Hi, I've got a new job for you. An integrator who equips bagging and blending rooms wants a column-mounted, air-powered manipulator with a vacuum gripper, so that one person can move 25 kg paper sacks all shift. The sacks are about 900 x 450 mm. He fits each one to a single customer's site, and we'd build about 40 a year. It has to reach 2.8 m from the column and work in to 0.7 m, all the way round, though he must be able to block off a sector on site. The top of the sack can be anywhere from 200 to 1,600 mm off the floor. Lifting speed is 500 mm/s, with no more than 50 N of push or pull at the handle.

The rooms are dusty, so no electricity on the machine. There's dry, oil-free air at 5 to 8 bar, up to 450 Nl/min, from a 10 mm hose at floor level. We can't drill the floor. It stands in a 1.35 m square under a 3 m ceiling and weighs a tonne at most. A fork truck must be able to pick it up from any side, with forks up to 150 x 50 mm set up to 800 mm wide overall. The gripper has to meet EN 13155. If the air fails, the operator needs a warning and at least 2 seconds to put the sack down. And the arm has to stay put when it's parked.

As for making it: we have saws, mills, lathes, press brakes, lasers, plasma, welding, routers and a paint line. Outside firms do castings, forgings, mouldings, extrusions, gears, springs, grinding, plating and printed parts.

## Design

**What loads the arm**

The sack weighs 25 kg. I allow 15.4 kg for gripper and handlebar, so the suspension carries 40.4 kg, or 396 N. With the arm's own weight, about 163 kg hangs on the column and gives some 2.9 kN m at full reach. The worst case is someone leaning 400 N on the handlebar with the lift locked: 2.9 + 0.4 x 3.135 = 4.2 kN m.

**Ropes or a rigid arm**

A parallelogram arm would resist tilting, but its links rise with the load and eat into the 3 m ceiling. These sacks only need a plumb lift, so I hang the tool on ropes from a level, two-link arm. The links are 1,600 and 1,535 mm. They reach 3,135 mm, and fold by 158 degrees to bring the ropes within 602 mm of the column.

One rope would let the tool spin and wind up its hoses. Two ropes 154 mm apart pull the hanger square again: at the lowest point, 396 N x 77² / 1,860 mm gives about 1.3 N m per radian of twist. The operator turns the tool on a separate swivel, with 328 degrees between stops.

**A lift that fits inside the outer link**

A hoist at the tip would put its weight at full reach and take height from the lift. I lay an air cylinder in the outer link instead. With two falls of rope, the required 1,400 mm needs a 700 mm stroke: 828 mm of body plus 700 mm of rod, before any brake or sheaves. The link has only 1,522 mm from the elbow's axis to its tip. Four falls and a 440 mm stroke fit, and give 1,760 mm of lift.

The 80 mm bore has 5,027 mm². Balance needs 396 x 4 / 5,027, or 3.2 bar loaded, and 1.2 bar empty. A sealed valve stops the pressure at 4 bar: 500 N on the ropes, about 450 N after friction. The 4 mm ropes run on sheaves of 84 mm rope diameter, 21 times the rope. Acetal shoes and skids land on the tube before a sheave can.

**Standing without floor bolts**

The feet are 1,120 mm apart, so the arm tips over a line 560 mm from the column. Base and column weigh about 710 kg, and two 25.4 mm plates bolted on the deck add 120. Together they hold 830 x 9.81 x 0.56 = 4.56 kN m. The loaded arm tips with 2.0 kN m, a margin of 2.3. At the overload valve's limit it is 2.0; with 400 N leaned on a locked lift, 4.56 / 3.03 = 1.5. Without the two plates that last margin would be only 1.3.

The 38.1 mm deck supplies 431 kg of this. A 12.7 mm deck would leave 3.0 kN m, which someone leaning on the locked lift uses up. Short posts carry the deck 91 mm above the sole, which leaves fork openings on all four sides.

**Two pivots that don't sag**

Each pivot is a stepped C45 shaft in two taper roller bearings. At the slew they sit 110 mm apart, so 2.9 kN m makes at most 26 kN on each. The lower seat is 70 mm: 2.9 kN m over 33.7 cm³ is about 85 MPa. Its fillet sees 145 MPa to and fro, against 200 for turned C45. A 60 mm seat would see 137 MPa before its fillet is counted, too near the limit for a shaft that reverses all day. Six M12 bolts on a 198 mm circle hold the spindle; the worst one carries 4 x 2.9 / (6 x 0.198) = 9.8 kN, against 35 kN of preload after settling.

The column is 152.4 x 6.35 mm tube. It sees 28 MPa, and its bending lowers the tip by about 11 mm. The inner link is 152.4 mm square tube. The outer one is 203.2 x 101.6 x 3 mm, wide enough for two ropes, the cylinder and a hose tray on each side.

**Parking**

Nothing drives slew or elbow; the operator pushes. A 63 mm air cylinder presses a lining on a steel disc at each pivot. With 1,800 N and a friction of 0.42 they hold 115 N m at 152 mm radius and 83 N m at 110 mm. One degree out of plumb asks for 2.9 kN m x 0.0175 = 51 N m at the slew. The elbow stops on rubber buffers. A dog under the inner link meets whatever sector stop the integrator sets.

**Gripping paper safely**

The cup's mouth covers 0.044 m². At 20 kPa it holds 880 N, 3.6 times the sack, which falls at 5.6 kPa. A gauge and a whistle warn below 12 kPa, at twice the sack's weight. A multistage ejector keeps up with leaking paper better than a small single-stage one, and has no moving pump to wear in dust.

Vacuum also switches the lift between its empty and loaded balance. Release takes both hands, one on the trigger and one on a shrouded button, and the lift returns to empty before the blow-off.

If the supply fails, a check valve keeps the air in a 12 litre receiver. A spring-applied brake on the lift's rod holds 3,000 N against the load's 1,590. It closes under 3.6 bar, while the supply can still bear the sack, and also when the tool runs away. A quick-exhaust valve in its port lets its air out on the spot.

**Air across three joints**

Air enters through a rotary union on the slew axis and runs inside the inner link. A hose round the elbow would snag, so the elbow post is itself a two-way union, with three O-rings. Three tubes then spiral round the ropes and make one loose turn round the swivel.

**Making forty a year**

Forty sets don't repay patterns or dies. Plates are laser- or plasma-cut, tubes sawn, pivots turned, covers cut and bent. The elbow housing is welded into its box, so its seats are finished afterwards. The slew housing is clamped, so it can be turned to size beforehand. Bearings, cylinders, valves, ejector, ropes and fittings are bought.

**Assembly and service**

Base, column, ballast and spindle go together first, then the slew housing and its bearings. The inner link drops over the housing and is clamped by a cap. The elbow post and outer link follow. The lift unit is roped on the bench and slides in from the tip. Coil, hanger and tool come last. Two covered windows open on the lift's valves and the rope anchors. The ropes are levelled at their lower forks, and each brake comes out as one unit for a new lining.

**Check against the brief**

- Reach 2.8 m and 0.7 m: met, 3,135 and 602 mm.
- Full circle: met for one turn with the hose from the floor. Nothing prevents a second turn until a sector stop is fitted. The 50 mm dog and a block as wide, at 269 mm radius, then end the turn about 21 degrees short; at 2.8 m the elbow, bent either way, carries the tool 26 degrees past the inner link and closes the gap.
- Blocked sector: prepared, but not met yet. The dog is there; the stop and its mount are still to be made for the site, and the elbow can still swing the tool past them. It needs a ring of movable blocks on the column, one always fitted against a second turn, and adjustable stops at the elbow. The latter act at every slew angle, so they also cost reach beside the sector; each site's layout must show how much.
- Sack tops at 200 to 1,600 mm: met outside the base, the lip travels from 79 to 1,839 mm. Missed close to the column: the base keeps a sack on the floor at least 825 mm away. The operator has to stoop for the lowest sacks, and to reach up to grips at about 1.8 m for the highest. Can the buyer accept the 825 mm, as a smaller base tips sooner, and keep his stacks lower, on lifting tables?
- 25 kg: met by the lift's force, 450 N against 396. Grip on the customer's own paper is to be tested.
- 500 mm/s and 50 N: to be tested. I expect about 45 N at full speed; the push that swings the arm is still to be worked out.
- No electricity: met, all controls work by air. Can the buyer's dust explode? Earthing and the dry brakes would then need an ignition check.
- Air: about 220 Nl/min for the ejector and 160 for the lift, 380 in all, met. The line takes an estimated 0.6 bar, so the ejector gets 5.4 bar at the 6 bar setting and 4.4 from a 5 bar supply, against its rated 5.5; its vacuum is to be tested. If that falls short, it takes an ejector made for 4.4 bar.
- 2 seconds after the warning: met by the stored air, not yet shown for the grip. The ejector must be tried on leaking paper down to 3.6 bar in the receiver. At the normal 6 bar setting, from 5.5 to 3.6 bar, the receiver gives 22.8 Nl, and the ejector draws about 3.1 Nl/s, which makes 7.4 s. At a 5 bar supply a 4.7 litre receiver would last only about 1.5 s; the 12 litres give 1.5 x 12 / 4.7 = 3.8 s.
- EN 13155: to be tested. Gauge, warnings and two-hand release are there; the reserve on leaking paper is the doubtful point.
- No floor bolts: met at rest, with a margin of 2.0 at the overload valve's limit, and 1.5 with 400 N leaned on a locked lift. The jolt of a moving arm against its stops has to be worked out.
- Floor space, height and forks: met, 1,200 mm square, 2,650 mm to the hose loops, and 365 x 91 mm clear right through on each side of the centre post.
- One tonne: met as drawn, to be weighed. Base and column weigh about 710 kg, the ballast 120, arm and tool 138, so about 970 in all. That leaves only 30 kg for spring brakes, stops and plates rolled over size; beyond it, the base must be lightened and its margin worked out again.
- Parked arm: missed when the air is shut off, as the parking brakes then release. With air they hold. Springs must apply them and air hold them open, down to 3.6 bar, where a 63 mm piston lifts 0.36 x 3,117 = 1,120 N. That rules out springs of 1,800 N, but the slew's 51 N m need only 51 / (0.42 x 0.152) = 800; force and room are to be worked out.

Other weak spots: nothing holds a sack on leaking paper once the receiver is empty; it outlasts a full descent, 1.4 / 0.5 = 2.8 s, with just 1 s left to react at a 5 bar supply. A lost sack lets the tool jump, by an estimated 250 mm if the rod brake's air had to leave through its 4 mm line. The quick-exhaust valve shortens that; drop tests must show how far. At the top of the lift, five turns of a 20 mm hose bundle have only 84 mm of height and must spread sideways; that needs a trial. If they jam, the lift must end lower: with the lip at 1,600 mm they have about 320.

The model that follows has neither the spring brakes nor the stops for sector and elbow. I can't release it before they are in.

design.py (build123d, millimetres) builds the pieces and their assembly, and ends with product, the parts list, where each made piece names the folder of its shop programs. Its other words: bodies: what moves as one, the first standing still; joins: how the copies of a body hold; joints: a tree, each at 0 in the pose drawn; stops: copies that meet at the end of a range; couples: gears, screws, belts and cables; followers: pushed along until they touch; springs: their two ends; cables: drawn only; order: each copy with the way it comes from, and how far; show: about six seconds of the product at work; yearly: how many are made in a year; spec: the ratings, loads, sizes and flows of such a product; drives: what moves each axis; tools: tool points with their payload. Part 1 of 5:

FILE: design.py
"""Column-mounted pneumatic twin-rope balancer with a vacuum gripper for 25 kg sacks."""

import math
from functools import cache

from build123d import *


INNER_REACH, OUTER_REACH = 1600, 1535
SLEW_ANGLE, ELBOW_ANGLE, SWIVEL_ANGLE = 220, 101, 42
DROP = 969  # from the tip axle down to the hanger's bolt
STROKE, STROKE_OUT, FALLS = 440, 250, 4  # the lift is 4 x 440

# Stock plate and sheet
PLATE, THIN_PLATE, COVER_T = 12.7, 9.53, 1.52
COVER_HOLE, SMALL_HOLE = 6, 4.5  # for M5 and M4
PITCH = {4: 0.7, 5: 0.8, 6: 1, 8: 1.25, 10: 1.5, 12: 1.75, 16: 2, 20: 2.5, 24: 3, 9.73: 0.907, 13.16: 1.337, 16.66: 1.337, 26.44: 1.814}
G1_8, G1_4, G3_8, G3_4 = 9.73, 13.16, 16.66, 26.44  # ISO 228 pipe threads

# Push-in fittings, by their tube
STUD_L, TUBE_IN = 6, 8
ELBOW_AXIS, ELBOW_REACH, STRAIGHT_L = {10: 15, 6: 13, 4: 12}, {10: 27, 6: 22, 4: 19}, {10: 22, 8: 20, 6: 18}

# Base
BASE, BASE_R, DECK_T, FLOOR_GAP = 1200, 30, 38.1, 8
FORK_H = 91
POST, POST_T, SOLE_NOTCH = 95.25, 9.525, 80
WEB_L, WEB_T, WEB_INSET = 152.4, 19.05, 6
FOOT_PITCH, FOOT_PAD, FOOT_PAD_H, FOOT_TAPPED = 1120, 76, 6, 25
BALLAST_L, BALLAST_W, BALLAST_T, BALLAST_PITCH = 1160, 260, 25.4, 900  # both the plates and their bolts lie so far apart
POST_Z = FLOOR_GAP + PLATE
DECK_Z = POST_Z + FORK_H

# Column
FOOT_PLATE, FOOT_PLATE_T, FOOT_BOLTS = 600, 15.88, 500
GUSSET_W, GUSSET_H, GUSSET_LAND = 200, 250, 20
COLUMN_D, COLUMN_WALL, COLUMN_H = 152.4, 6.35, 1989
FLANGE_D, FLANGE_STOCK, FLANGE_T = 228, 19.05, 18
SLEW_DISC_D, DISC_T, SPINDLE_PCD, SPINDLE_WASHER_T = 390, 6.35, 198, 2.5
COLUMN_Z = DECK_Z + DECK_T + FOOT_PLATE_T
SPINDLE_Z = COLUMN_Z + COLUMN_H + FLANGE_T

# Both pivots: a stepped shaft in two taper roller bearings, in a housing that is clamped in the link at the slew, and welded in it at the elbow
HUB_D, HUB_T, HUB_PCD, PILOT_D, PILOT_HOLE = 139, 22, 110, 60, 60.3
SPINDLE_FLANGE_D, SPINDLE_FLANGE_Z, SPINDLE_PILOT_D, SPINDLE_PILOT = 226, 25, 130, 12
SEAT_FIT = 0.02  # on the diameter: m6 under the cones, M7 round the cups
HOUSING_PLAY, CLAMP_DRAW = 0.2, 0.5  # a housing's play in the link's plates, and how far the slew's ends short of its cap
MAIN_BEARING = dict(bore=70, od=110, t=25, cup=19, angle=16.2, lean=14.6, rollers=26)  # 32014, the slew's lower one
SLEW_BEARING = dict(bore=60, od=95, t=23, cup=17.5, angle=16, lean=14.4, rollers=25)  # 32012
POST_BEARING = dict(bore=55, od=90, t=23, cup=17.5, angle=15.2, lean=13.7, rollers=24)  # 32011, the elbow's upper one
ELBOW_BEARING = dict(bore=50, od=80, t=20, cup=15.5, angle=15.8, lean=14.2, rollers=25)  # 32010
CONE_EDGE, HUB_FILLET = 1.5, 3
NUT_H = 11  # KM12 and KM10
SLEW_LAND, SEAL_W, SLEW_WASHER_T, SLEW_KEY = 80, 10, 1.5, 9.525
SLEW_LOW, SLEW_HIGH, SPINDLE_TOP = 40, 174, 189  # the cones' backs over the column flange
HEAD_FLOOR_BORE, HEAD_ROOF_BORE, SLEW_HOUSING_D, SLEW_HOUSING_Z, SLEW_HOUSING_BORE = 126, 116, 124, 27, 86
CAP_D, CAP_PCD, CAP_T = 132, 105.5, 12.7
ELBOW_LAND, END_CAP_D, END_CAP_W, ELBOW_WASHER_T, ELBOW_KEY = 65, 85, 10, 1.25, 6.35
ELBOW_LOW, ELBOW_HIGH, POST_END = 24, 139, 10  # the cones' backs
ELBOW_BORE, ELBOW_HOUSING_H, ELBOW_HOUSING_Z, COLLAR_D, COLLAR_T = 106, 150, 4, 112, 11
WAIST_D, WAIST_Z, UNION_BORE = 76, (56, 107), 50.25
WEEP_D, WEEP_ROOM = 3, 5.5  # air that seeps past the outer O-rings leaves here
AIR_Z, BRAKE_AIR_Z, RING_Z, POST_PORTS = 70, 93, (58, 81.5, 105), 12  # the post is a rotary union of two ways
RING_BORE, RING_CORD, RING_GROOVE, AIR_GROOVE = 45, 3, 4, 6
PORT_RELIEF_W, PORT_RELIEF_DEEP, PORT_RELIEF_RAMP = 13, 0.5, 2  # the O-rings pass the ports without touching their edges

# Brakes: ISO 21287 cylinder 63 x 10
BRAKE_E, BRAKE_LEN, BRAKE_TG, BRAKE_WH, BRAKE_PORT, BRAKE_SINK = 75.5, 59, 56.5, 8, 8.2, 9
PLUNGER_D, PLUNGER_H, PLUNGER_SINK, PLUNGER_HOLE, LINING_T = 40, 30, 12, 10.5, 4
BRAKE_GAP = 4  # 2.5 of it may go in tolerances; 6 of the stroke are left for these and for wear
GUIDE_D, GUIDE_T, GUIDE_SEAT, GUIDE_FIT = 53, 25.4, 48, 0.05
SLEW_BRAKE_R, ELBOW_BRAKE_R = 152, 110  # 1800 N at a friction of 0.42 hold 115 and 83 N m
BRAKE_STACK = BRAKE_WH + PLUNGER_H + LINING_T + BRAKE_GAP

# Inner link; z = 0 is the tube's underside
LINK, LINK_WALL, LINK_R = 152.4, 4.8, 9.6
LINK_FLANGE, WINDOW_W, WINDOW_H = 170, 124, 110
HEAD_L, HEAD_NOSE, ELBOW_L, ELBOW_NOSE = 200, 80, 185, 75
BOX_HALF, BOX_CORNER, BOX_RECESS, BOX_COVER_T = 73, 41, 2, 1.21
BOX_COVER_R = 10  # the covers are too deep for the brake, so their corners are rolled
ELBOW_BOX_Z, ELBOW_BOX_H = 16, 130
ACCESS_W, DRIVER_HOLE = 84, 12  # the elbow brake goes in through the floor's window; a driver reaches the slew brake through the roof
TAB_L, TAB_T, TAB_H, TAB_SCREWS = 19.05, 9.525, 60, 36
DOG_D, DOG_H, DOG_X = 50, 54, 269
TOP_LUG_X, TOP_LUG_W, TOP_LUG_H, SPARE_HOLE_AT = 636, 32, 54, (730, 58)
HOSE_HOLE, HOSE_HOLE_D, CHECK_AT = (112, 0), 18, (135, 50)
LINK_Z = SPINDLE_Z + DISC_T + BRAKE_STACK - PLATE
INNER_TUBE_L = INNER_REACH - HEAD_L - ELBOW_L - 2 * PLATE
ELBOW_TOP_Z = ELBOW_BOX_Z + ELBOW_BOX_H - PLATE
POST_FACE = ELBOW_TOP_Z + BRAKE_STACK - ELBOW_HOUSING_Z
HEAD_TOP = LINK_Z + LINK - SPINDLE_Z
SLEW_HOUSING_TOP = HEAD_TOP - CLAMP_DRAW
ELBOW_UNDER = ELBOW_BOX_Z - ELBOW_HOUSING_Z
ELBOW_HOUSING_LOW = ELBOW_UNDER - COLLAR_T

# Air station
TANK_D, TANK_L, TANK_DOME, TANK_AT = 206, 410, 52, (-40, 196, 135)
TANK_SEAM, TANK_PLATE_X, TANK_PLATE_W = 5, (-85, 45), 110
TANK_FOOT_X, TANK_FOOT_W, TANK_FOOT_T, TANK_BOLTS, TANK_IN_X, TANK_DRAIN_X = 20, 36, 13, 80, 75, -28
OUTRIGGER_W, OUTRIGGER_Y = 50, 266
PREP_AT, PREP_HALF, PREP_DEPTH, PREP_SCREWS = (310, 120, 103), 61, 52, ((-48, 16), (48, -16))
BRACKET_T, BRACKET_CROWN, BRACKET_FOOT, BRACKET_H = 2.28, 130, 24, 50
INLET_SIDE_Z, INLET_H, CHECK_SIDE_Z, CHECK_H, COUPLER_L = 93, 171, 21, 46, 58

# Outer link; z = 0 is the tube's middle
OUTER_W, OUTER_H, OUTER_WALL, OUTER_R = 203.2, 101.6, 3, 6
TAIL, TIP = -275, 1522
HATCH_X, HATCH_W, HATCH_R = (-243, 100), 150, 12
SERVICE_X, SERVICE_L, SERVICE_LAP, SERVICE_SCREWS = (902, 1330), 160, (8, 15), (140, 164)  # two windows in the roof, as wide as the hatch
DOUBLER_X, DOUBLER_W = (-72, 168), 190
ELBOW_DISC_D = 260
STOP_X, STOP_D, STOP_H, STOP_ANGLE = 152, 22, 24, 22
BUFFER_D, BUFFER_L, BUFFER_Z, BUFFER_STUD = 25, 30, 17, 10  # the loaded link's 8 J squeeze it 11 mm, with 1.5 kN
STOP_LUG_L, STOP_LUG_H = 41.275, 25.4
REAR_COVER_X, REAR_COVER_Z, REAR_SCREW_X, REAR_SCREW_Z = (-248, 178), (21, 89), (-205, 115), 32
END_LAP, END_SCREW_X, END_SCREW_Z = 22, -263, 25
TIP_COVER_X, TIP_SCREW_X, TIP_SCREW_Z = (1502, 1543), 1512, (-31, 31)
ROPE_GUIDE_W, ROPE_GUIDE_T, ROPE_GUIDE_SCREWS, ROPE_SLOT, KEEPER_T = 14.287, 12.7, 90, 6.35, 4.76
GROMMET_X, GROMMET_HOLE, GROMMET_BORE = 1440, 30, 24
LUG_W, LUG_H, LUG_T, LUG_HOLE, LUG_TURNS = 20, 38, 6.35, 30, (250, 110)
OUTER_Z = ELBOW_TOP_Z + BRAKE_STACK + DISC_T + OUTER_H / 2
FLOOR_Z = OUTER_WALL - OUTER_H / 2
WALL_Y = OUTER_W / 2 - OUTER_WALL
FOLD = 180 - STOP_ANGLE  # each way from straight

# Lift unit: round cylinder 80 x 440, a brake on its rod and two rope tackles
CYL_BORE, CYL_E, CYL_CAP, CYL_TG, CYL_COLLAR, CYL_COLLAR_L, CYL_ROD, CYL_WH, CYL_AM = 80, 89, 43, 50, 40, 30, 25, 115, 32
CYL_BODY, CYL_REAR = 128 + STROKE, 1377
ROD_BRAKE_L, ROD_BRAKE_PORT = 95, 55
ROPE_D, ROPE_Y, INNER_ROPE_Y, ANCHOR_Y, ANCHOR_Z = 4, 77, 60, 41, -35
SHEAVE_R, SHEAVE_OD, SHEAVE_W, SHEAVE_SHOULDER, SHEAVE_BORE = 42, 91, 15, 3, 26
BLOCK_INSET = 7  # the moving sheaves lie so far inboard of the fixed ones: 8.5 off the trays, and 0.7 degrees of fleet at most
AXLE_D, BEARING_OD, BEARING_W = 15, 32, 9  # 6002
CLIP_GROOVE, CLIP_SLOT, CLIP_T = 33.7, 1.3, 1.2  # DIN 472
AXLE_GROUND, SHOE_HOLE = 14.99, 14.9  # g6; the shoes are pressed on
SPACER_D, SPACER_L = 19, ROPE_Y - INNER_ROPE_Y - BEARING_W
CROSSHEAD_L, CROSSHEAD_H, CROSSHEAD_AXLE, ROD_ENGAGED = 57.15, 38.1, 40, 20
SHOE_L, SHOE_TOP, SHOE_SOCKET, SHOE_GAP = 50.8, 10.5, 8, 0.3  # on the floor, the shoes leave the sheaves 2 mm
SKID_D, SKID_AT, SKID_PEG_D, SKID_PEG_L, SKID_TOP = 15.5, (-20, 26), 10, 10, 46.2  # on the roof, the skids leave them 0.7
LEDGE_Z, WING_Z, CHEEK_Z, CHEEK_EYE = 15, -20, (-20, 10), 17
NOSE_W, NOSE_LEG_Y, NOSE_SCREW_Y, NOSE_TUBE_HOLE = 76, (84, 93.6), 28, 10
LOBE_W, LOBE_Z, SEAT_FINGER_W, SEAT_FINGER_H = 104, -45.5, 9, 12
TUBE_PLAY = 2  # to each wall of the raw tube, which may be 0.9 a side small (EN 10219); washers fill it at the tip axle
TRAY_T, TRAY_X, TRAY_Y, TRAY_H, TRAY_SCREW_Y = 1.21, (135, 1385), (86, WALL_Y - TUBE_PLAY), 30, 92.4
TRAY_NOTCHES, TRAY_NOTCH_H = ((860, 920), (1185, 1325)), 9  # beside the cylinder, where nothing moves
STAY_W, STAY_T = 12.7, 9.525
AXLE_X = OUTER_REACH - SHEAVE_R
CYL_FRONT = CYL_REAR - CYL_BODY
NOSE_X, STAY_X = CYL_FRONT - THIN_PLATE / 2, TRAY_X[0] + STAY_W / 2
STACK_Y = INNER_ROPE_Y - BEARING_W / 2 - SPACER_L  # where the row of spacers and bearings starts
CROSSHEAD_Y = STACK_Y - BLOCK_INSET
SHOE_Y = ROPE_Y - BLOCK_INSET + BEARING_W / 2 + SPACER_L
SHOE_T = WALL_Y - TUBE_PLAY - SHOE_Y
END_SPACER_L = WALL_Y - TUBE_PLAY - 0.1 - ROPE_Y - BEARING_W / 2
CROSSHEAD_X = CYL_FRONT - STROKE_OUT - CYL_WH - CYL_AM + ROD_ENGAGED
BLOCK_X = CROSSHEAD_X - CROSSHEAD_AXLE

# Balancing manifold
MANIFOLD_X, MANIFOLD_L, MANIFOLD_W, MANIFOLD_H, GALLERY_Z = -242, 101.6, 140, 31.75, 11
GALLERY_U, OUTLET_U, VALVE_U, SELECTOR_U, MANIFOLD_SCREW = 17, 37, 27, 77, (57, 62)
REGULATOR_V, SIGNAL_V, CYLINDER_V, PILOT_V, TRIP_V = 48, -28, -8, 12, 30
VALVE_FLANGE, VALVE_SCREW, SELECTOR_SCREW = 10, (17, 15), 61

# Hose coil: its height over the hanger's bolt at each half turn
COIL_R, COIL_FIRST, COIL_LAST = 109, 54, 90 - 5 * 360
COIL_Z = (846, 687, 563, 461, 355, 274, 186, 123, 65, 25, 24)
TUBE_BORE = {10: 7, 6: 4}
STRANDS = {"supply": (10, 0, 3.4), "signal": (6, 3.4, -4.2), "brake": (6, -3.9, -4.8)}  # tube, and its place in the bundle
BAND_BORE, BAND_D, BAND_L, BANDS = 17.6, 20, 34, 15
LOOP_BAND_BORE, LOOP_BAND_D, LOOP_BAND_L = 20, 22.5, 22
CLIP_BORE, CLIP_OD, CLIP_W, CLIP_TAB = 20, 23, 12, 20
CLIP_R = COIL_R - CLIP_OD / 2

# Hanger and swivel; z = 0 is the hanger's bolt
BAR_Z, FORK_Z, BAR_TAB_Y, BAR_TAB_W, BAR_TAB_Z, BAR_CLIP_Z = (-14, 15), 3, 36, 8, -24, 4
BAR_TAB_R, PIVOT_HOLE, PIVOT_L = 3, 10.1, 25  # the bar rocks on an ISO 7379 shoulder screw, 10 x 25
FORK_W, FORK_SLOT, FORK_TOP, SLEEVE_L = 20, 10.6, 62, 80  # the slots of stem and forks take the bar as rolled and painted
STEM_D, STEM_TOP, STEM_FLATS, STEM_SLOT_Z, STEM_END, STEM_THREAD = 28, 14, 24, -17.5, -73, 12
SWIVEL_TOP, SWIVEL_LOW, SWIVEL_D, SWIVEL_RIM, SWIVEL_RIM_T, SWIVEL_PCD = -31, -80, 54, 88, 5, 43
THRUST_Z, THRUST_OD, THRUST_H, THRUST_BALL = -44, 28, 9, 4.762  # 51102
STEM_FLOAT, STEM_PIN_D, STEM_PIN_Z, PEEP_D = 0.3, 3, -68, 10  # the nut's pin is driven in, and seen, through the housing
SWIVEL_STOP_D, SWIVEL_STOP_L, SWIVEL_STOP_TOP = 6, 22, -20  # a dowel stands in the housing, under the bar's swing
STEM_STOP_Z, STEM_STOP_TURN, STEM_STOP_OUT = -22, -60, 26  # and meets a like one that lies in the stem
NECK_PILOT, NECK_HOLLOW = 4, 46
NECK_D, NECK_FLANGE, ARM_Z, NECK_BODY, FRAME_Z, FRAME_T = 32, 8, -108, 56, -166, 7.94

# Handlebar and trigger
BAR_Y, HANDLE_D, HANDLE_WALL = -185, 25.4, 2
HANDLE_HALF, HANDLE_R, HANDLE_BEND, HANDLE_LEG, HANDLE_LEAN = 122, 51, 46, 164, 20
GRIP_D, GRIP_L = 31, 140
ARM_W, ARM_ROOT, ARM_T = 32, 48, 9.53
CLAMP_W, CLAMP_L, CLAMP_H, CLAMP_GAP, CLAMP_SCREWS = 30, 48, 20, 1, 35
TRIGGER_BOX_X, TRIGGER_BOX_W, TRIGGER_BOX_H, TRIGGER_BOX_T, TRIGGER_BOX_R = (-132, -37), 57, 48, 3.04, 2.66
TRIGGER_X, TRIGGER_Z, TRIGGER_T, TRIGGER_L, TRIGGER_SLOPE, TRIGGER_SWING = -118, 24, 6.35, 158, 31, 10
TRIGGER_ROOT, TRIGGER_TIP = 11, 5
FINGER, HEEL, PIN_D, TRIGGER_HUB_D, TRIGGER_HUB_L = 10, (-11, -7), 6, 12.7, 50
PUSH_Z, PUSH_VALVE_X, PUSH_SCREWS, PUSH_PORTS = 13, (-92, -42), ((-82, 40), (-61, 30)), (36, 20)
RETURN_D, RETURN_WIRE, RETURN_COILS, RETURN_FREE = 10.4, 1.3, 5, 22  # the trigger starts at 5 N on its tip
CLAMP_X = CLAMP_W / 2 - HANDLE_HALF
HANDLE_Z = ARM_Z - CLAMP_H - CLAMP_GAP / 2
TRIGGER_BOX_Z = ARM_Z + THIN_PLATE

# Ejector and its valves
EJECTOR_X, EJECTOR_L, EJECTOR_W, EJECTOR_H, EJECTOR_SCREWS = 20, 100, 110, 110, (82, 92)
EXHAUST_Y, EXHAUST_Z, NIPPLE_L, SILENCER_D, SILENCER_L = 26, (23, 79), 36, 42, 190
CONTROL_L, CONTROL_W, CONTROL_Z, CONTROL_IN_Z, CONTROL_SCREWS = 90, 80, (30, 136), 50, (28, 72)
SENSOR_AT, CONTROL_PORTS, BRAKE_VALVE_AT = (20, 4), ((14, -29), (40, -15)), (57, 92)
RELEASE_AT, RELEASE_STROKE, REAR_PORT_X, GRIP_AIR_Z = (70, 46), 3, 66, 115
STRAINER_L, SENSE_PORT_Z = 36, 86
GAUGE_Z, GAUGE_D, GAUGE_NECK, GAUGE_T = 108, 40, 22, 24  # the gauge faces the operator from behind the handlebar
ADAPTER_L, ADAPTER_W, ADAPTER_H, SUCTION_D = 140, 114.3, 25.4, 32
WEIGHT_D, WEIGHT_L, WEIGHT_AT, WEIGHT_STUD, WEIGHT_STUD_IN = 76.2, 76, (-8, 110), 100, 22  # offsets the handlebar, and is screwed along its stud until the cup hangs level
GASKET_FREE, GASKET_T = 1.5, 1.2  # as cut, and as squeezed
EJECTOR_Z = FRAME_Z - FRAME_T - EJECTOR_H
ADAPTER_Z = EJECTOR_Z - GASKET_T - ADAPTER_H

# Cup
CUP_STRAIGHT, CUP_W, CUP_WALL, CUP_H, CUP_TOP_T = 160, 170, 3.04, 51, 7.94
RIM_W, RIM_T, MOUTH_W, LIP_W, LIP_H, LIP_R = 220, 4.76, 156, 216, 25, 12
SCREEN_L, SCREEN_W, SCREEN_T, SCREEN_HOLE, SCREEN_GRID, SCREEN_GAP = 170, 124, 1.21, 8, 16, 22
FLAP_AT, FLAP_ARM, FLAP_W, FLAP_T, FLAP_SWING, VENT_D = (60, 42), 18, 20, 4.76, 40, 10
FLAP_PIN, FLAP_PIN_DOWN, SPRING_POST, SPRING_D, SPRING_OUT, KNOB_OUT = 3, 12, (8, 38), 7, 13, 26
FLAP_WASHER_D, FLAP_WASHER_T = 15, 1.2
CUP_TOP_Z = ADAPTER_Z - GASKET_T - CUP_TOP_T
CUP_Z = CUP_TOP_Z - CUP_H
LIP_Z = CUP_Z - RIM_T - LIP_H

# The sack: place along it, half width, underside and top below the lip
SACK_TURN = 14
SACK_ROWS = ((-432, 150, -190, -150), (-420, 200, -204, -124), (-372, 222, -212, -98), (-280, 232, -215, -54), (-190, 236, -217, -4), (-110, 237, -218, 4), (0, 238, -220, 4),
             (110, 238, -222, 4), (195, 238, -224, -3), (300, 236, -232, -40), (405, 228, -240, -76), (460, 205, -228, -96), (474, 150, -205, -128))

X, Y, Z = Vector(1, 0, 0), Vector(0, 1, 0), Vector(0, 0, 1)
UP = (Align.CENTER, Align.CENTER, Align.MIN)
SIDES = (1, -1)


# ---------------------------------------------------------------- features that many pieces share

def on(at, way=Z, x=None):
    """A place whose z points along way."""
    return Plane(origin=at, z_dir=way, x_dir=x).location


def radial(radius, degrees, z=0):
    return Vector(radius * math.cos(math.radians(degrees)), radius * math.sin(math.radians(degrees)), z)


def circle_of(pcd, count, z=0, start=0):
    return [radial(pcd / 2, start + 360 * k / count, z) for k in range(count)]


def corners(dx, dy, z=0, x=0):
    return [Vector(x + a * dx / 2, b * dy / 2, z) for a, b in ((1, 1), (-1, 1), (-1, -1), (1, -1))]


def boss(d, at, way, length, mode=Mode.ADD):
    with Locations(on(at, way)):
        Cylinder(d / 2, length, align=UP, mode=mode)


def bore(d, at, way, length):
    boss(d, at, way, length, Mode.SUBTRACT)


def block(x, y, z, mode=Mode.ADD, r=0):
    """A block between two values on each axis, with upright edges of radius r."""
    with BuildSketch(Plane.XY.offset(z[0])) as plan:
        with Locations(((x[0] + x[1]) / 2, (y[0] + y[1]) / 2)):
            RectangleRounded(x[1] - x[0], y[1] - y[0], r) if r else Rectangle(x[1] - x[0], y[1] - y[0])
    extrude(plan.sketch, z[1] - z[0], mode=mode)


def across(size):
    return (-size / 2, size / 2)


def hexagon(flats, at, way, length, mode=Mode.ADD):
    with BuildSketch(Plane(origin=at, z_dir=way)) as plan:
        RegularPolygon(flats / 2, 6, major_radius=False)
    extrude(plan.sketch, length, dir=way, mode=mode)


def spin(profile, mode=Mode.ADD):
    """Revolves (radius, z) corners about z."""
    with BuildSketch(Plane.XZ) as half:
        Polygon(*profile, align=None)
    revolve(half.sketch, Axis.Z, mode=mode)


def fold(line, radius, thickness, width, plane=Plane.XY):
    """Sheet that is folded along a middle line, with this inside radius."""
    with BuildSketch(plane) as section:
        with BuildLine():
            FilletPolyline(*line, radius=radius + thickness / 2)
        trace(line_width=thickness)
    extrude(section.sketch, width, dir=plane.z_dir)


def drilled(at, way, d, depth, **more):
    return dict(at=list(Vector(at)), along=list(Vector(way)), d=d, depth=depth, **more)


def through(at, way, d, thickness):
    return drilled(at, way, d, round(thickness + 0.3 * d + 1, 1))


def tapped(at, way, d, length, blind=False, depth=None, pitch=None):
    """A thread through a wall of this length, or so far into the solid."""
    pitch = pitch or PITCH[d]
    core = round(d - pitch, 1) if d - pitch < 13 else round(2 * (d - pitch)) / 2
    length = round(length + (0 if blind else 2 * pitch), 1)
    return drilled(at, way, core, depth or round(length + 2 * pitch + 0.3 * core, 1), tap=d, tap_depth=length, pitch=pitch)


def drill(holes):
    """Cuts drilled holes with their points, threads and reamed lengths."""
    for hole in holes:
        r, point = hole["d"] / 2, 0 if hole.get("angle") == 180 else 0.3 * hole["d"]
        wide = hole.get("tap", hole.get("ream", hole["d"])) / 2
        steps = [(wide, 0), (wide, hole["tap_depth"]), (r, hole["tap_depth"])] if "tap" in hole else [(wide, 0)]
        with BuildSketch(Plane.XZ) as half:
            Polygon((0, 0), *steps, (steps[-1][0], hole["depth"] - point), (0, hole["depth"]), align=None)
        add(on(hole["at"], hole["along"]) * Solid.revolve(half.sketch.face(), 360, Axis.Z), mode=Mode.SUBTRACT)


def groove(r, floor, z, width):
    """Four corners of a square groove, going up."""
    return [(r, z - width / 2), (floor, z - width / 2), (floor, z + width / 2), (r, z + width / 2)]


def sleeve_profile(inside, outside, length, edge=0.3):
    a, b = inside / 2, outside / 2
    return [(a + edge, 0), (b - edge, 0), (b, edge), (b, length - edge), (b - edge, length), (a + edge, length), (a, length - edge), (a, edge)]


# ---------------------------------------------------------------- base and column

DECK_HOLES = [*(tapped(at, Z, 20, FOOT_TAPPED, True) for at in corners(FOOT_PITCH, FOOT_PITCH)), *(tapped(at, -Z, 24, DECK_T) for at in corners(FOOT_BOLTS, FOOT_BOLTS, DECK_T)),
              *(tapped(at, -Z, 12, 24, True) for at in corners(BALLAST_PITCH, BALLAST_PITCH, DECK_T))]


def make_deck():
    with BuildPart() as deck:
        with BuildSketch():
            RectangleRounded(BASE, BASE, BASE_R)
        extrude(amount=DECK_T)
        drill(DECK_HOLES)
    return deck.part


BALLAST_HOLES = [through((side * BALLAST_PITCH / 2, 0, BALLAST_T), -Z, 13.5, BALLAST_T) for side in SIDES]


def make_ballast():
    """Two of these, 60 kg each, lie on the deck beside the foot plate."""
    with BuildPart() as plate:
        block(across(BALLAST_L), across(BALLAST_W), (0, BALLAST_T), r=10)
        drill(BALLAST_HOLES)
    return plate.part


def make_sole():
    with BuildPart() as sole:
        with BuildSketch() as plan:
            Rectangle(BASE, BASE)
            with GridLocations(BASE, BASE, 2, 2):
                Rectangle(2 * SOLE_NOTCH, 2 * SOLE_NOTCH, mode=Mode.SUBTRACT)  # room for the feet
            fillet(plan.vertices(), 4)
        extrude(amount=PLATE)
    return sole.part


def make_corner_post():
    with BuildPart() as post:
        with BuildSketch():
            Polygon((0, 0), (POST, 0), (POST, POST_T), (POST_T, POST_T), (POST_T, POST), (0, POST), align=None)
        extrude(amount=FORK_H)
    return post.part


def make_web():
    with BuildPart() as web:
        Box(WEB_L, WEB_T, FORK_H, align=UP)
    return web.part


def round_tube(length):
    with BuildPart() as tube:
        with BuildSketch():
            Circle(COLUMN_D / 2)
            Circle(COLUMN_D / 2 - COLUMN_WALL, mode=Mode.SUBTRACT)
        extrude(amount=length)
    return tube.part


def make_centre_post():
    return round_tube(FORK_H)  # under the column


def make_column():
    return round_tube(COLUMN_H)


def make_foot_plate():
    with BuildPart() as plate:
        with BuildSketch():
            RectangleRounded(FOOT_PLATE, FOOT_PLATE, BASE_R)
            Circle(30, mode=Mode.SUBTRACT)  # vents the column
            with GridLocations(FOOT_BOLTS, FOOT_BOLTS, 2, 2):
                Circle(13, mode=Mode.SUBTRACT)
        extrude(amount=FOOT_PLATE_T)
    return plate.part


def make_gusset():
    with BuildPart() as gusset:
        with BuildSketch():
            Polygon((15, 0), (GUSSET_W, 0), (GUSSET_W, GUSSET_LAND), (GUSSET_LAND, GUSSET_H), (0, GUSSET_H), (0, 15), align=None)  # sniped for the column's weld
        extrude(amount=THIN_PLATE)
    return gusset.part


COLUMN_FLANGE_HOLES = [through(at, -Z, 13.5, FLANGE_T) for at in circle_of(SPINDLE_PCD, 6, FLANGE_T, 30)]


def make_column_flange():
    """Faced on both sides; it is bolted to a strongback while it is welded, which keeps it flat."""
    with BuildPart() as flange:
        with BuildSketch():
            Circle(FLANGE_D / 2)
            Circle(SPINDLE_PILOT_D / 2, mode=Mode.SUBTRACT)
        extrude(amount=FLANGE_T)
        drill(COLUMN_FLANGE_HOLES)
    return flange.part


# ---------------------------------------------------------------- slew

def make_slew_disc():
    """Cold-rolled, so that it lies flat between the two flanges."""
    with BuildPart() as disc:
        with BuildSketch():
            Circle(SLEW_DISC_D / 2)
            Circle(SPINDLE_PILOT_D / 2 + 0.5, mode=Mode.SUBTRACT)
            with Locations(*circle_of(SPINDLE_PCD, 6, 0, 30)):
                Circle(6.75, mode=Mode.SUBTRACT)
        extrude(amount=DISC_T)
    return disc.part


# At full reach the 70 mm seat bears 82 MPa; slewing gives 145 MPa to and fro in its fillet, against 200 for turned C45. The wide pilot backs the flange, which bears 72 MPa
# Its six M12 bolts are of class 10.9, drawn to 115 N m from below, where a wrench reaches them in service. Each keeps 35 kN after settling, against 9.8 kN from the 2.9 kN m of full reach
SPINDLE_FILLETS = {(SLEW_LAND / 2, SPINDLE_FLANGE_Z): HUB_FILLET, ((MAIN_BEARING["bore"] + SEAT_FIT) / 2, SLEW_LOW): CONE_EDGE}


def spindle_profile():
    thread, pilot, flange, land = SLEW_BEARING["bore"] / 2, SPINDLE_PILOT_D / 2 - 0.05, SPINDLE_FLANGE_D / 2, SLEW_LAND / 2
    main, seat, low, high = (MAIN_BEARING["bore"] + SEAT_FIT) / 2, thread + SEAT_FIT / 2, SLEW_LOW + MAIN_BEARING["t"] + 1, SLEW_HIGH - SLEW_BEARING["t"] - 4
    return [(0, -SPINDLE_PILOT), (pilot - 1, -SPINDLE_PILOT), (pilot, 1 - SPINDLE_PILOT), (pilot, DISC_T), (flange - 1, DISC_T), (flange, DISC_T + 1), (flange, SPINDLE_FLANGE_Z - 1),
            (flange - 1, SPINDLE_FLANGE_Z), (land, SPINDLE_FLANGE_Z), (land, SLEW_LOW - 2), (land - 0.5, SLEW_LOW), (main, SLEW_LOW), (main, low), (main - 0.5, low + 3), (seat, high), (seat, SLEW_HIGH - 5),
            *groove(thread, thread - 1.5, SLEW_HIGH - 3, 4)[1:], (thread, SPINDLE_TOP - 1.5), (thread - 1.5, SPINDLE_TOP), (0, SPINDLE_TOP)]


SLEW_KEY_L, ELBOW_KEY_L, KEY_DEEP = 14, 13, 2.5
SPINDLE_HOLES = [tapped(at, Z, 12, SPINDLE_FLANGE_Z - DISC_T) for at in circle_of(SPINDLE_PCD, 6, DISC_T, 30)]


def keyway(width, radius, end, length):
    """The slot for a tab washer, from the shaft's end; it is cut to both sides of the end, so it serves an upper or a lower one."""
    with BuildSketch(Plane.YZ.offset(radius - KEY_DEEP)) as slot:
        with Locations((0, end)):
            SlotCenterToCenter(2 * abs(length), width, rotation=90)
    extrude(slot.sketch, 2 * KEY_DEEP, mode=Mode.SUBTRACT)


def make_spindle():
    with BuildPart() as spindle:
        spin(spindle_profile())
        for (r, z), radius in SPINDLE_FILLETS.items():
            fillet([edge for edge in spindle.edges().filter_by(GeomType.CIRCLE) if math.dist((edge.radius, edge.arc_center.Z), (r, z)) < 0.01], radius)
        keyway(SLEW_KEY, SLEW_BEARING["bore"] / 2, SPINDLE_TOP, SLEW_KEY_L)
        drill(SPINDLE_HOLES)
    return spindle.part


def slew_housing_profile():
    """The head's roof rests on its shoulder, and the cap clamps it there; the floor only bears sideways."""
    floor, body, roof = (HEAD_FLOOR_BORE - HOUSING_PLAY) / 2, SLEW_HOUSING_D / 2, (HEAD_ROOF_BORE - HOUSING_PLAY) / 2
    main, seat, clear = (MAIN_BEARING["od"] - SEAT_FIT) / 2, (SLEW_BEARING["od"] - SEAT_FIT) / 2, SLEW_HOUSING_BORE / 2
    low, band, shoulder, top = SLEW_HOUSING_Z, HEAD_TOP - LINK + PLATE + 2, HEAD_TOP - PLATE, SLEW_HOUSING_TOP
    a, b = SLEW_LOW + MAIN_BEARING["t"], SLEW_HIGH - SLEW_BEARING["t"]
    return [(main + 0.5, low), (floor - 1, low), (floor, low + 1), (floor, band), (body, band + 4), (body, shoulder - 0.3), (body - 0.3, shoulder), (roof, shoulder), (roof, top - 2), (roof - 0.7, top),
            (seat + 0.5, top), (seat, top - 1), (seat, b), (clear, b), (clear, a + 5), (main - 5, a + 5), (main - 5, a), (main, a), (main, low + 1)]


GREASE_Z = (SLEW_LOW + SLEW_HIGH) / 2
SLEW_HOUSING_HOLES = [*(tapped(at, -Z, 5, 12, True) for at in circle_of(CAP_PCD, 6, SLEW_HOUSING_TOP, 30)), tapped((-SLEW_HOUSING_D / 2, 0, GREASE_Z), X, 6, 9, True, 24)]


def make_slew_housing():
    with BuildPart() as housing:
        spin(slew_housing_profile())
        drill(SLEW_HOUSING_HOLES)
    return housing.part


SLEW_CAP_HOLES = [tapped((0, 0, CAP_T), -Z, 12, CAP_T), *(through(at, -Z, 5.5, CAP_T) for at in circle_of(CAP_PCD, 6, CAP_T, 30))]


def make_slew_cap():
    with BuildPart() as cap:
        with BuildSketch():
            Circle(CAP_D / 2)
        extrude(amount=CAP_T)
        drill(SLEW_CAP_HOLES)
    return cap.part


# ---------------------------------------------------------------- inner link

def box_outline(length, nose, inset=0):
    """Plan of the head and of the elbow box, from the link's flange round the pivot and back."""
    half, end, cut = BOX_HALF - inset, inset - nose, BOX_CORNER - inset * (2 - math.sqrt(2))
    return [(length, half), (end + cut, half), (end, half - cut), (end, cut - half), (end + cut, -half), (length, -half)]


def box_plate(length, nose, housing):
    """The head's plates and the finished elbow box are welded to the tube on two mandrels of one jig, which keeps the pivots parallel."""
    with BuildSketch() as plan:
        Polygon(*box_outline(length, nose), align=None)
        fillet(plan.vertices().filter_by(lambda v: v.X < 0), 4)
        Circle(housing / 2, mode=Mode.SUBTRACT)
    return plan.sketch


HEAD_FLOOR_HOLES, ELBOW_ROOF_HOLES = ([tapped(at, -Z, 6, PLATE) for at in corners(BRAKE_TG, BRAKE_TG, PLATE, radius)] for radius in (SLEW_BRAKE_R, ELBOW_BRAKE_R))
TANK_BOLT_AT = [Vector(TANK_AT[0] + TANK_FOOT_X, TANK_AT[1] + side * TANK_BOLTS / 2, 0) for side in SIDES]


def make_head_floor():
    with BuildPart() as plate:
        extrude(box_plate(HEAD_L, HEAD_NOSE, HEAD_FLOOR_BORE), PLATE)
        x = TANK_AT[0] + TANK_FOOT_X + 8
        block((x - OUTRIGGER_W / 2, x + OUTRIGGER_W / 2), (BOX_HALF - 8, OUTRIGGER_Y), (0, PLATE), r=6)  # carries the receiver
        bore(GUIDE_SEAT, X * SLEW_BRAKE_R, Z, PLATE)
        drill(HEAD_FLOOR_HOLES)
        for at in TANK_BOLT_AT:
            bore(9, at, Z, PLATE)
    return plate.part


HEAD_ROOF_HOLES = [tapped((*CHECK_AT, PLATE), -Z, 8, PLATE)]


def make_head_roof():
    with BuildPart() as plate:
        extrude(box_plate(HEAD_L, HEAD_NOSE, HEAD_ROOF_BORE), PLATE)
        for at in corners(BRAKE_TG, BRAKE_TG, x=SLEW_BRAKE_R):
            bore(DRIVER_HOLE, at, Z, PLATE)
        bore(HOSE_HOLE_D, (*HOSE_HOLE, 0), Z, PLATE)
        drill(HEAD_ROOF_HOLES)
    return plate.part


def make_elbow_floor():
    with BuildPart() as plate:
        extrude(box_plate(ELBOW_L, ELBOW_NOSE, ELBOW_BORE), PLATE)
        block((ELBOW_BRAKE_R - ACCESS_W / 2, ELBOW_BRAKE_R + ACCESS_W / 2), across(ACCESS_W), (0, PLATE), Mode.SUBTRACT, 10)
    return plate.part


def make_elbow_roof():
    with BuildPart() as plate:
        extrude(box_plate(ELBOW_L, ELBOW_NOSE, ELBOW_BORE), PLATE)
        bore(GUIDE_SEAT, X * ELBOW_BRAKE_R, Z, PLATE)
        drill(ELBOW_ROOF_HOLES)
    return plate.part


def make_link_flange():
    with BuildPart() as flange:
        with BuildSketch():
            RectangleRounded(LINK_FLANGE, LINK_FLANGE, 8)
            RectangleRounded(WINDOW_W, WINDOW_H - 12, 10, mode=Mode.SUBTRACT)  # way for the hoses
        extrude(amount=PLATE)
    return flange.part


def box_tube(width, height, wall, radius, x):
    with BuildSketch(Plane.YZ.offset(x[0])) as section:
        RectangleRounded(width, height, radius)
        RectangleRounded(width - 2 * wall, height - 2 * wall, radius - wall, mode=Mode.SUBTRACT)
    extrude(section.sketch, x[1] - x[0])


BRACKET_SCREW_AT = [(a * (BRACKET_CROWN / 2 + BRACKET_FOOT - 9), b * (BRACKET_H / 2 - 10)) for a in SIDES for b in SIDES]
INNER_TUBE_X = (HEAD_L + PLATE, HEAD_L + PLATE + INNER_TUBE_L)
INNER_TUBE_HOLES = [tapped((PREP_AT[0] + x, LINK / 2, PREP_AT[2] + z - LINK / 2), -Y, 5, LINK_WALL) for x, z in BRACKET_SCREW_AT]
SPARE_HOLES = [tapped((*SPARE_HOLE_AT, LINK / 2), -Z, 8, LINK_WALL)]


def make_inner_tube():
    with BuildPart() as tube:
        box_tube(LINK, LINK, LINK_WALL, LINK_R, INNER_TUBE_X)
        drill(INNER_TUBE_HOLES + SPARE_HOLES)
    return tube.part


TOP_LUG_HOLES = [tapped((0, TOP_LUG_H, THIN_PLATE), -Z, 6, THIN_PLATE)]


def make_top_lug():
    """Its buffer stands behind the elbow's own stop, at the height of the outer link."""
    with BuildPart() as lug:
        with BuildSketch():
            Rectangle(TOP_LUG_W, TOP_LUG_H, align=(Align.CENTER, Align.MIN))
            with Locations((0, TOP_LUG_H)):
                Circle(TOP_LUG_W / 2)
        extrude(amount=THIN_PLATE)
        drill(TOP_LUG_HOLES)
    return lug.part


TAB_HOLES = [tapped((0, TAB_T / 2, side * TAB_SCREWS / 2), -Y, 5, TAB_T) for side in SIDES]


def make_cover_tab():
    with BuildPart() as tab:
        Box(TAB_L, TAB_T, TAB_H)
        drill(TAB_HOLES)
    return tab.part


def dog_profile():
    r = DOG_D / 2
    return [(0, 0), (r - 13, 0), (r - 4, 6), (r, 15), (r, DOG_H), (0, DOG_H)]


def make_stop_dog():
    with BuildPart() as dog:
        spin(dog_profile())
    return dog.part


def box_cover_line(length, nose):
    return box_outline(length - 1, nose, BOX_RECESS + BOX_COVER_T / 2)


HEAD_COVER_H, ELBOW_COVER_H = LINK - 2 * PLATE - 4, ELBOW_BOX_H - 2 * PLATE - 4


def box_cover(length, nose, height):
    fold(box_cover_line(length, nose), BOX_COVER_R, BOX_COVER_T, height, Plane.XY.offset(-height / 2))
    for side in SIDES:
        bore(COVER_HOLE, (length - TAB_L / 2, -BOX_HALF, side * TAB_SCREWS / 2), Y, 2 * BOX_HALF)


GREASE_HOLE, GREASE_HOLE_AT = 22, (-HEAD_NOSE, 0, GREASE_Z + SPINDLE_Z - LINK_Z - LINK / 2)  # for the grease gun


def make_head_cover():
    with BuildPart() as cover:
        box_cover(HEAD_L, HEAD_NOSE, HEAD_COVER_H)
        bore(GREASE_HOLE, GREASE_HOLE_AT, X, 10)
    return cover.part


def make_elbow_cover():
    with BuildPart() as cover:
        box_cover(ELBOW_L, ELBOW_NOSE, ELBOW_COVER_H)
    return cover.part


def bracket_line():
    crown, foot, rise = BRACKET_CROWN / 2, BRACKET_CROWN / 2 + BRACKET_FOOT, PREP_AT[1] - PREP_DEPTH / 2 - LINK / 2 - BRACKET_T / 2
    return [(foot, BRACKET_T / 2), (crown, BRACKET_T / 2), (crown, rise), (-crown, rise), (-crown, BRACKET_T / 2), (-foot, BRACKET_T / 2)]


CLINCH_HOLE = 6.4
BRACKET_HOLES = [through((x, PREP_AT[1] - PREP_DEPTH / 2 - LINK / 2, z), -Y, CLINCH_HOLE, BRACKET_T) for x, z in PREP_SCREWS]


def make_filter_bracket():
    with BuildPart() as bracket:
        fold(bracket_line(), BRACKET_T, BRACKET_T, BRACKET_H, Plane.XY.offset(-BRACKET_H / 2))
        for x, z in BRACKET_SCREW_AT:
            bore(COVER_HOLE, (x, 0, z), Y, BRACKET_T)
        drill(BRACKET_HOLES)
    return bracket.part


# ---------------------------------------------------------------- brakes

def guide_profile():
    """A bush that is pressed into the plate up to its shoulder, on z = 0."""
    inside, seat, out, low = PLUNGER_D / 2, (GUIDE_SEAT + GUIDE_FIT) / 2, GUIDE_D / 2, 1 - PLATE
    return [(inside + 1, low), (seat - 0.5, low), (seat, low + 1.5), (seat, 0), (out, 0), (out, GUIDE_T - 0.5), (out - 0.5, GUIDE_T), (inside + 0.5, GUIDE_T), (inside, GUIDE_T - 0.5), (inside, low + 1)]


def make_brake_guide():
    with BuildPart() as guide:
        spin(guide_profile())
    return guide.part


def plunger_profile():
    r, top = PLUNGER_D / 2 - 0.06, PLUNGER_H
    return [(PLUNGER_HOLE / 2, 0), (r - 1, 0), (r, 1), (r, top - 0.3), (r - 0.3, top), (9, top), (9, top - PLUNGER_SINK), (PLUNGER_HOLE / 2, top - PLUNGER_SINK)]


def make_brake_plunger():
    with BuildPart() as plunger:
        spin(plunger_profile())
    return plunger.part


# ---------------------------------------------------------------- elbow

def port_relief(z):
    """Four corners of the shallow ring in the bore behind an air port, going down."""
    r, half = UNION_BORE / 2, PORT_RELIEF_W / 2
    return [(r, z + half + PORT_RELIEF_RAMP), (r + PORT_RELIEF_DEEP, z + half), (r + PORT_RELIEF_DEEP, z - half), (r, z - half - PORT_RELIEF_RAMP)]


CUP_BACKS = (ELBOW_LOW + ELBOW_BEARING["t"], ELBOW_HIGH - POST_BEARING["t"])


def elbow_housing_profile(stock=0):
    """Its collar lies under the box's floor. Fillet welds of 4 mm to floor and roof carry 8 kN each, at 9 MPa; stock is left in the seats and the union's bore until these are made."""
    collar, body, waist, cap = COLLAR_D / 2, (ELBOW_BORE - HOUSING_PLAY) / 2, WAIST_D / 2, END_CAP_D / 2
    seat, upper, union = (ELBOW_BEARING["od"] - SEAT_FIT) / 2, (POST_BEARING["od"] - SEAT_FIT) / 2, UNION_BORE / 2
    low, lead, top, (a, b) = ELBOW_HOUSING_LOW, ELBOW_LOW + 2, ELBOW_HOUSING_H, CUP_BACKS
    return [(cap + 0.5, low), (collar - 0.5, low), (collar, low + 0.5), (collar, ELBOW_UNDER), (body, ELBOW_UNDER), (body, WAIST_Z[0]), (waist, WAIST_Z[0]), (waist, WAIST_Z[1]), (body, WAIST_Z[1]),
            (body, top - 1), (body - 1, top), (upper + 0.5, top), (upper - stock, top - 1 - 2 * stock), (upper - stock, b + stock), (upper - 4, b + stock), (upper - 4, b - WEEP_ROOM), (union + 0.8, b - WEEP_ROOM),
            (union - stock / 2, b - WEEP_ROOM - 2.4 - 1.5 * stock), *([] if stock else port_relief(BRAKE_AIR_Z) + port_relief(AIR_Z)), (union - stock / 2, a + WEEP_ROOM + 1 + stock / 2), (union + 1, a + WEEP_ROOM),
            (seat - 4, a + WEEP_ROOM), (seat - 4, a - stock), (seat - stock, a - stock), (seat - stock, lead + 1 + 2 * stock), (seat + 0.5, lead), (seat + 0.5, low + END_CAP_W), (cap, low + END_CAP_W), (cap, low + 1)]


ELBOW_HOUSING_HOLES = [*(tapped((0, side * WAIST_D / 2, z), -side * Y, G1_4, 9, True, 20) for side, z in ((1, AIR_Z), (-1, BRAKE_AIR_Z))),
                       *(drilled((ELBOW_BORE / 2, 0, z + side * WEEP_ROOM / 2), -X, WEEP_D, 19) for z, side in zip(CUP_BACKS, SIDES))]


def make_elbow_housing():
    with BuildPart() as housing:
        spin(elbow_housing_profile())
        drill(ELBOW_HOUSING_HOLES)
    return housing.part


POST_TOP = POST_FACE + 22


def post_profile():
    """The upper seat is the largest, so that its cone passes the grooves and the lower seat without touching them."""
    thread, pilot, hub, land, under = ELBOW_BEARING["bore"] / 2, PILOT_D / 2 - 0.03, HUB_D / 2, ELBOW_LAND / 2, POST_FACE - HUB_T
    upper, step = (POST_BEARING["bore"] + SEAT_FIT) / 2, CUP_BACKS[1] - 2
    seat, cuts = thread + SEAT_FIT / 2, sorted([*((z, RING_GROOVE) for z in RING_Z), (AIR_Z, AIR_GROOVE), (BRAKE_AIR_Z, AIR_GROOVE)])
    return [(0, POST_END), (thread - 1.2, POST_END), (thread, POST_END + 1.2), *groove(thread, thread - 1.2, ELBOW_LOW + 2.5, 3)[:3], (seat, ELBOW_LOW + 4),
            *(corner for z, width in cuts for corner in groove(seat, RING_BORE / 2, z, width)), (seat, step - 3), (upper - 0.5, step), (upper, step + 2),
            (upper, ELBOW_HIGH), (land - 1, ELBOW_HIGH), (land, ELBOW_HIGH + 2), (land, under),
            (hub - 1, under), (hub, under + 1), (hub, POST_FACE - 1), (hub - 1, POST_FACE), (pilot, POST_FACE), (pilot, POST_TOP - 1), (pilot - 1, POST_TOP), (0, POST_TOP)]


POST_HOLES = [*(tapped(at, -Z, 10, HUB_T) for at in circle_of(HUB_PCD, 6, POST_FACE, 30)),
              *(hole for side, z in ((1, AIR_Z), (-1, BRAKE_AIR_Z)) for hole in (tapped((0, side * POST_PORTS, POST_TOP), -Z, G1_4, 10, True, round(POST_TOP - z + 7)), drilled((0, side * RING_BORE / 2, z), -side * Y, 5.5, 10)))]


def make_elbow_post():
    with BuildPart() as post:
        spin(post_profile())
        keyway(ELBOW_KEY, ELBOW_BEARING["bore"] / 2, POST_END, ELBOW_KEY_L)
        drill(POST_HOLES)
    return post.part


def hub_holes(thickness):
    bore(PILOT_HOLE, (0, 0, 0), Z, thickness)
    for at in circle_of(HUB_PCD, 6, 0, 30):
        bore(11, at, Z, thickness)


def make_elbow_disc():
    with BuildPart() as disc:
        Cylinder(ELBOW_DISC_D / 2, DISC_T, align=UP)
        hub_holes(DISC_T)
    return disc.part


BUFFER_WAYS = [radial(1, side * (90 + STOP_ANGLE)) for side in SIDES]
BUFFER_FEET = [radial(STOP_X, side * STOP_ANGLE, BUFFER_Z) - way * (STOP_D / 2 + BUFFER_L) for side, way in zip(SIDES, BUFFER_WAYS)]
STOP_LUG_HOLES = [tapped(at, -way, 6, BUFFER_STUD + 2, True) for at, way in zip(BUFFER_FEET, BUFFER_WAYS)]


def lug_flank(x):
    return BUFFER_FEET[0].Y + (x - BUFFER_FEET[0].X) * math.tan(math.radians(STOP_ANGLE))


def make_stop_lug():
    """A wedge on the elbow's roof, against the link's flange; its flanks stand square to the stop sleeve's path."""
    near, far = ELBOW_L - STOP_LUG_L, ELBOW_L
    with BuildPart() as lug:
        with BuildSketch():
            Polygon((near, -lug_flank(near)), (far, -lug_flank(far)), (far, lug_flank(far)), (near, lug_flank(near)), align=None)
        extrude(amount=STOP_LUG_H)
        drill(STOP_LUG_HOLES)
    return lug.part

def stop_profile():
    return sleeve_profile(12.4, STOP_D, STOP_H, 0.5)


def make_stop_sleeve():
    with BuildPart() as sleeve:
        spin(stop_profile())
    return sleeve.part


# ---------------------------------------------------------------- outer link

NOSE_SCREW_AT = [Vector(NOSE_X, side * NOSE_SCREW_Y, OUTER_H / 2) for side in SIDES]
SERVICE_SCREW_AT = [at for x in SERVICE_X for at in corners(*SERVICE_SCREWS, OUTER_H / 2, x)]
MANIFOLD_SCREW_AT = [Vector(MANIFOLD_X + MANIFOLD_SCREW[0], side * MANIFOLD_SCREW[1], -OUTER_H / 2) for side in SIDES]
REAR_SCREW_AT = [(x, REAR_SCREW_Z) for x in REAR_SCREW_X]
END_SCREW_AT = [(END_SCREW_X, side * END_SCREW_Z) for side in SIDES]
TIP_SCREW_AT = [(TIP_SCREW_X, z) for z in TIP_SCREW_Z]
OUTER_FLOOR_HOLES = [*(through(at, Z, 11, OUTER_WALL) for at in circle_of(HUB_PCD, 6, -OUTER_H / 2, 30)), through((STOP_X, 0, -OUTER_H / 2), Z, 13.5, OUTER_WALL), *(through(at, Z, 6.6, OUTER_WALL) for at in MANIFOLD_SCREW_AT)]
# The cover screws have nearly four turns in the wall, which bear 7 kN
OUTER_TUBE_HOLES = [*(tapped((x, side * OUTER_W / 2, z), -side * Y, 5, OUTER_WALL) for x, z in REAR_SCREW_AT + END_SCREW_AT + TIP_SCREW_AT for side in SIDES),
                    *(through((AXLE_X, side * OUTER_W / 2, 0), -side * Y, 8.2, OUTER_WALL) for side in SIDES), *(tapped(at, -Z, 5, OUTER_WALL) for at in NOSE_SCREW_AT + SERVICE_SCREW_AT),
                    drilled((GROMMET_X, 0, OUTER_H / 2), -Z, GROMMET_HOLE, OUTER_WALL + 2, angle=180)]
ROOF_WINDOWS = [HATCH_X, *((x - SERVICE_L / 2, x + SERVICE_L / 2) for x in SERVICE_X)]


def make_outer_tube():
    with BuildPart() as tube:
        box_tube(OUTER_W, OUTER_H, OUTER_WALL, OUTER_R, (TAIL, TIP))
        for window in ROOF_WINDOWS:
            block(window, across(HATCH_W), (0, OUTER_H), Mode.SUBTRACT, HATCH_R)
        bore(PILOT_HOLE, (0, 0, 0), -Z, OUTER_H)
        drill(OUTER_FLOOR_HOLES + OUTER_TUBE_HOLES)
    return tube.part


DOUBLER_HOLES = [tapped((STOP_X, 0, PLATE), -Z, 12, PLATE)]


def make_doubler():
    with BuildPart() as plate:
        block(DOUBLER_X, across(DOUBLER_W), (0, PLATE), r=10)
        hub_holes(PLATE)
        drill(DOUBLER_HOLES)
    return plate.part


LUG_HOLES = [tapped((0, -LUG_HOLE, LUG_T), -Z, 5, LUG_T)]


def make_coil_lug():
    with BuildPart() as lug:
        with BuildSketch() as plan:
            Rectangle(LUG_W, LUG_H, align=(Align.CENTER, Align.MAX))
            fillet(plan.vertices().group_by(Axis.Y)[0], 5)
        extrude(amount=LUG_T)
        drill(LUG_HOLES)
    return lug.part


COVER_Y = (OUTER_W + COVER_T) / 2  # middle of a cover's side


def cover_holes(places):
    for x, z in places:
        bore(COVER_HOLE, (x, -OUTER_W, z), Y, 2 * OUTER_W)


def rear_cover_line():
    low, top = REAR_COVER_Z[0], REAR_COVER_Z[1] - COVER_T / 2
    return [(COVER_Y, low), (COVER_Y, top), (-COVER_Y, top), (-COVER_Y, low)]


def make_rear_cover():
    with BuildPart() as cover:
        fold(rear_cover_line(), COVER_T, COVER_T, REAR_COVER_X[1] - REAR_COVER_X[0], Plane.YZ.offset(REAR_COVER_X[0]))
        cover_holes(REAR_SCREW_AT)
    return cover.part


def make_service_cover():
    """One lies over the overspeed valve, the other over the blocking valve, its gauge and the ropes' anchors"""
    with BuildPart() as cover:
        with BuildSketch():
            RectangleRounded(SERVICE_L + 2 * SERVICE_LAP[0], HATCH_W + 2 * SERVICE_LAP[1], 6)
            with GridLocations(*SERVICE_SCREWS, 2, 2):
                Circle(COVER_HOLE / 2, mode=Mode.SUBTRACT)
        extrude(amount=COVER_T)
    return cover.part
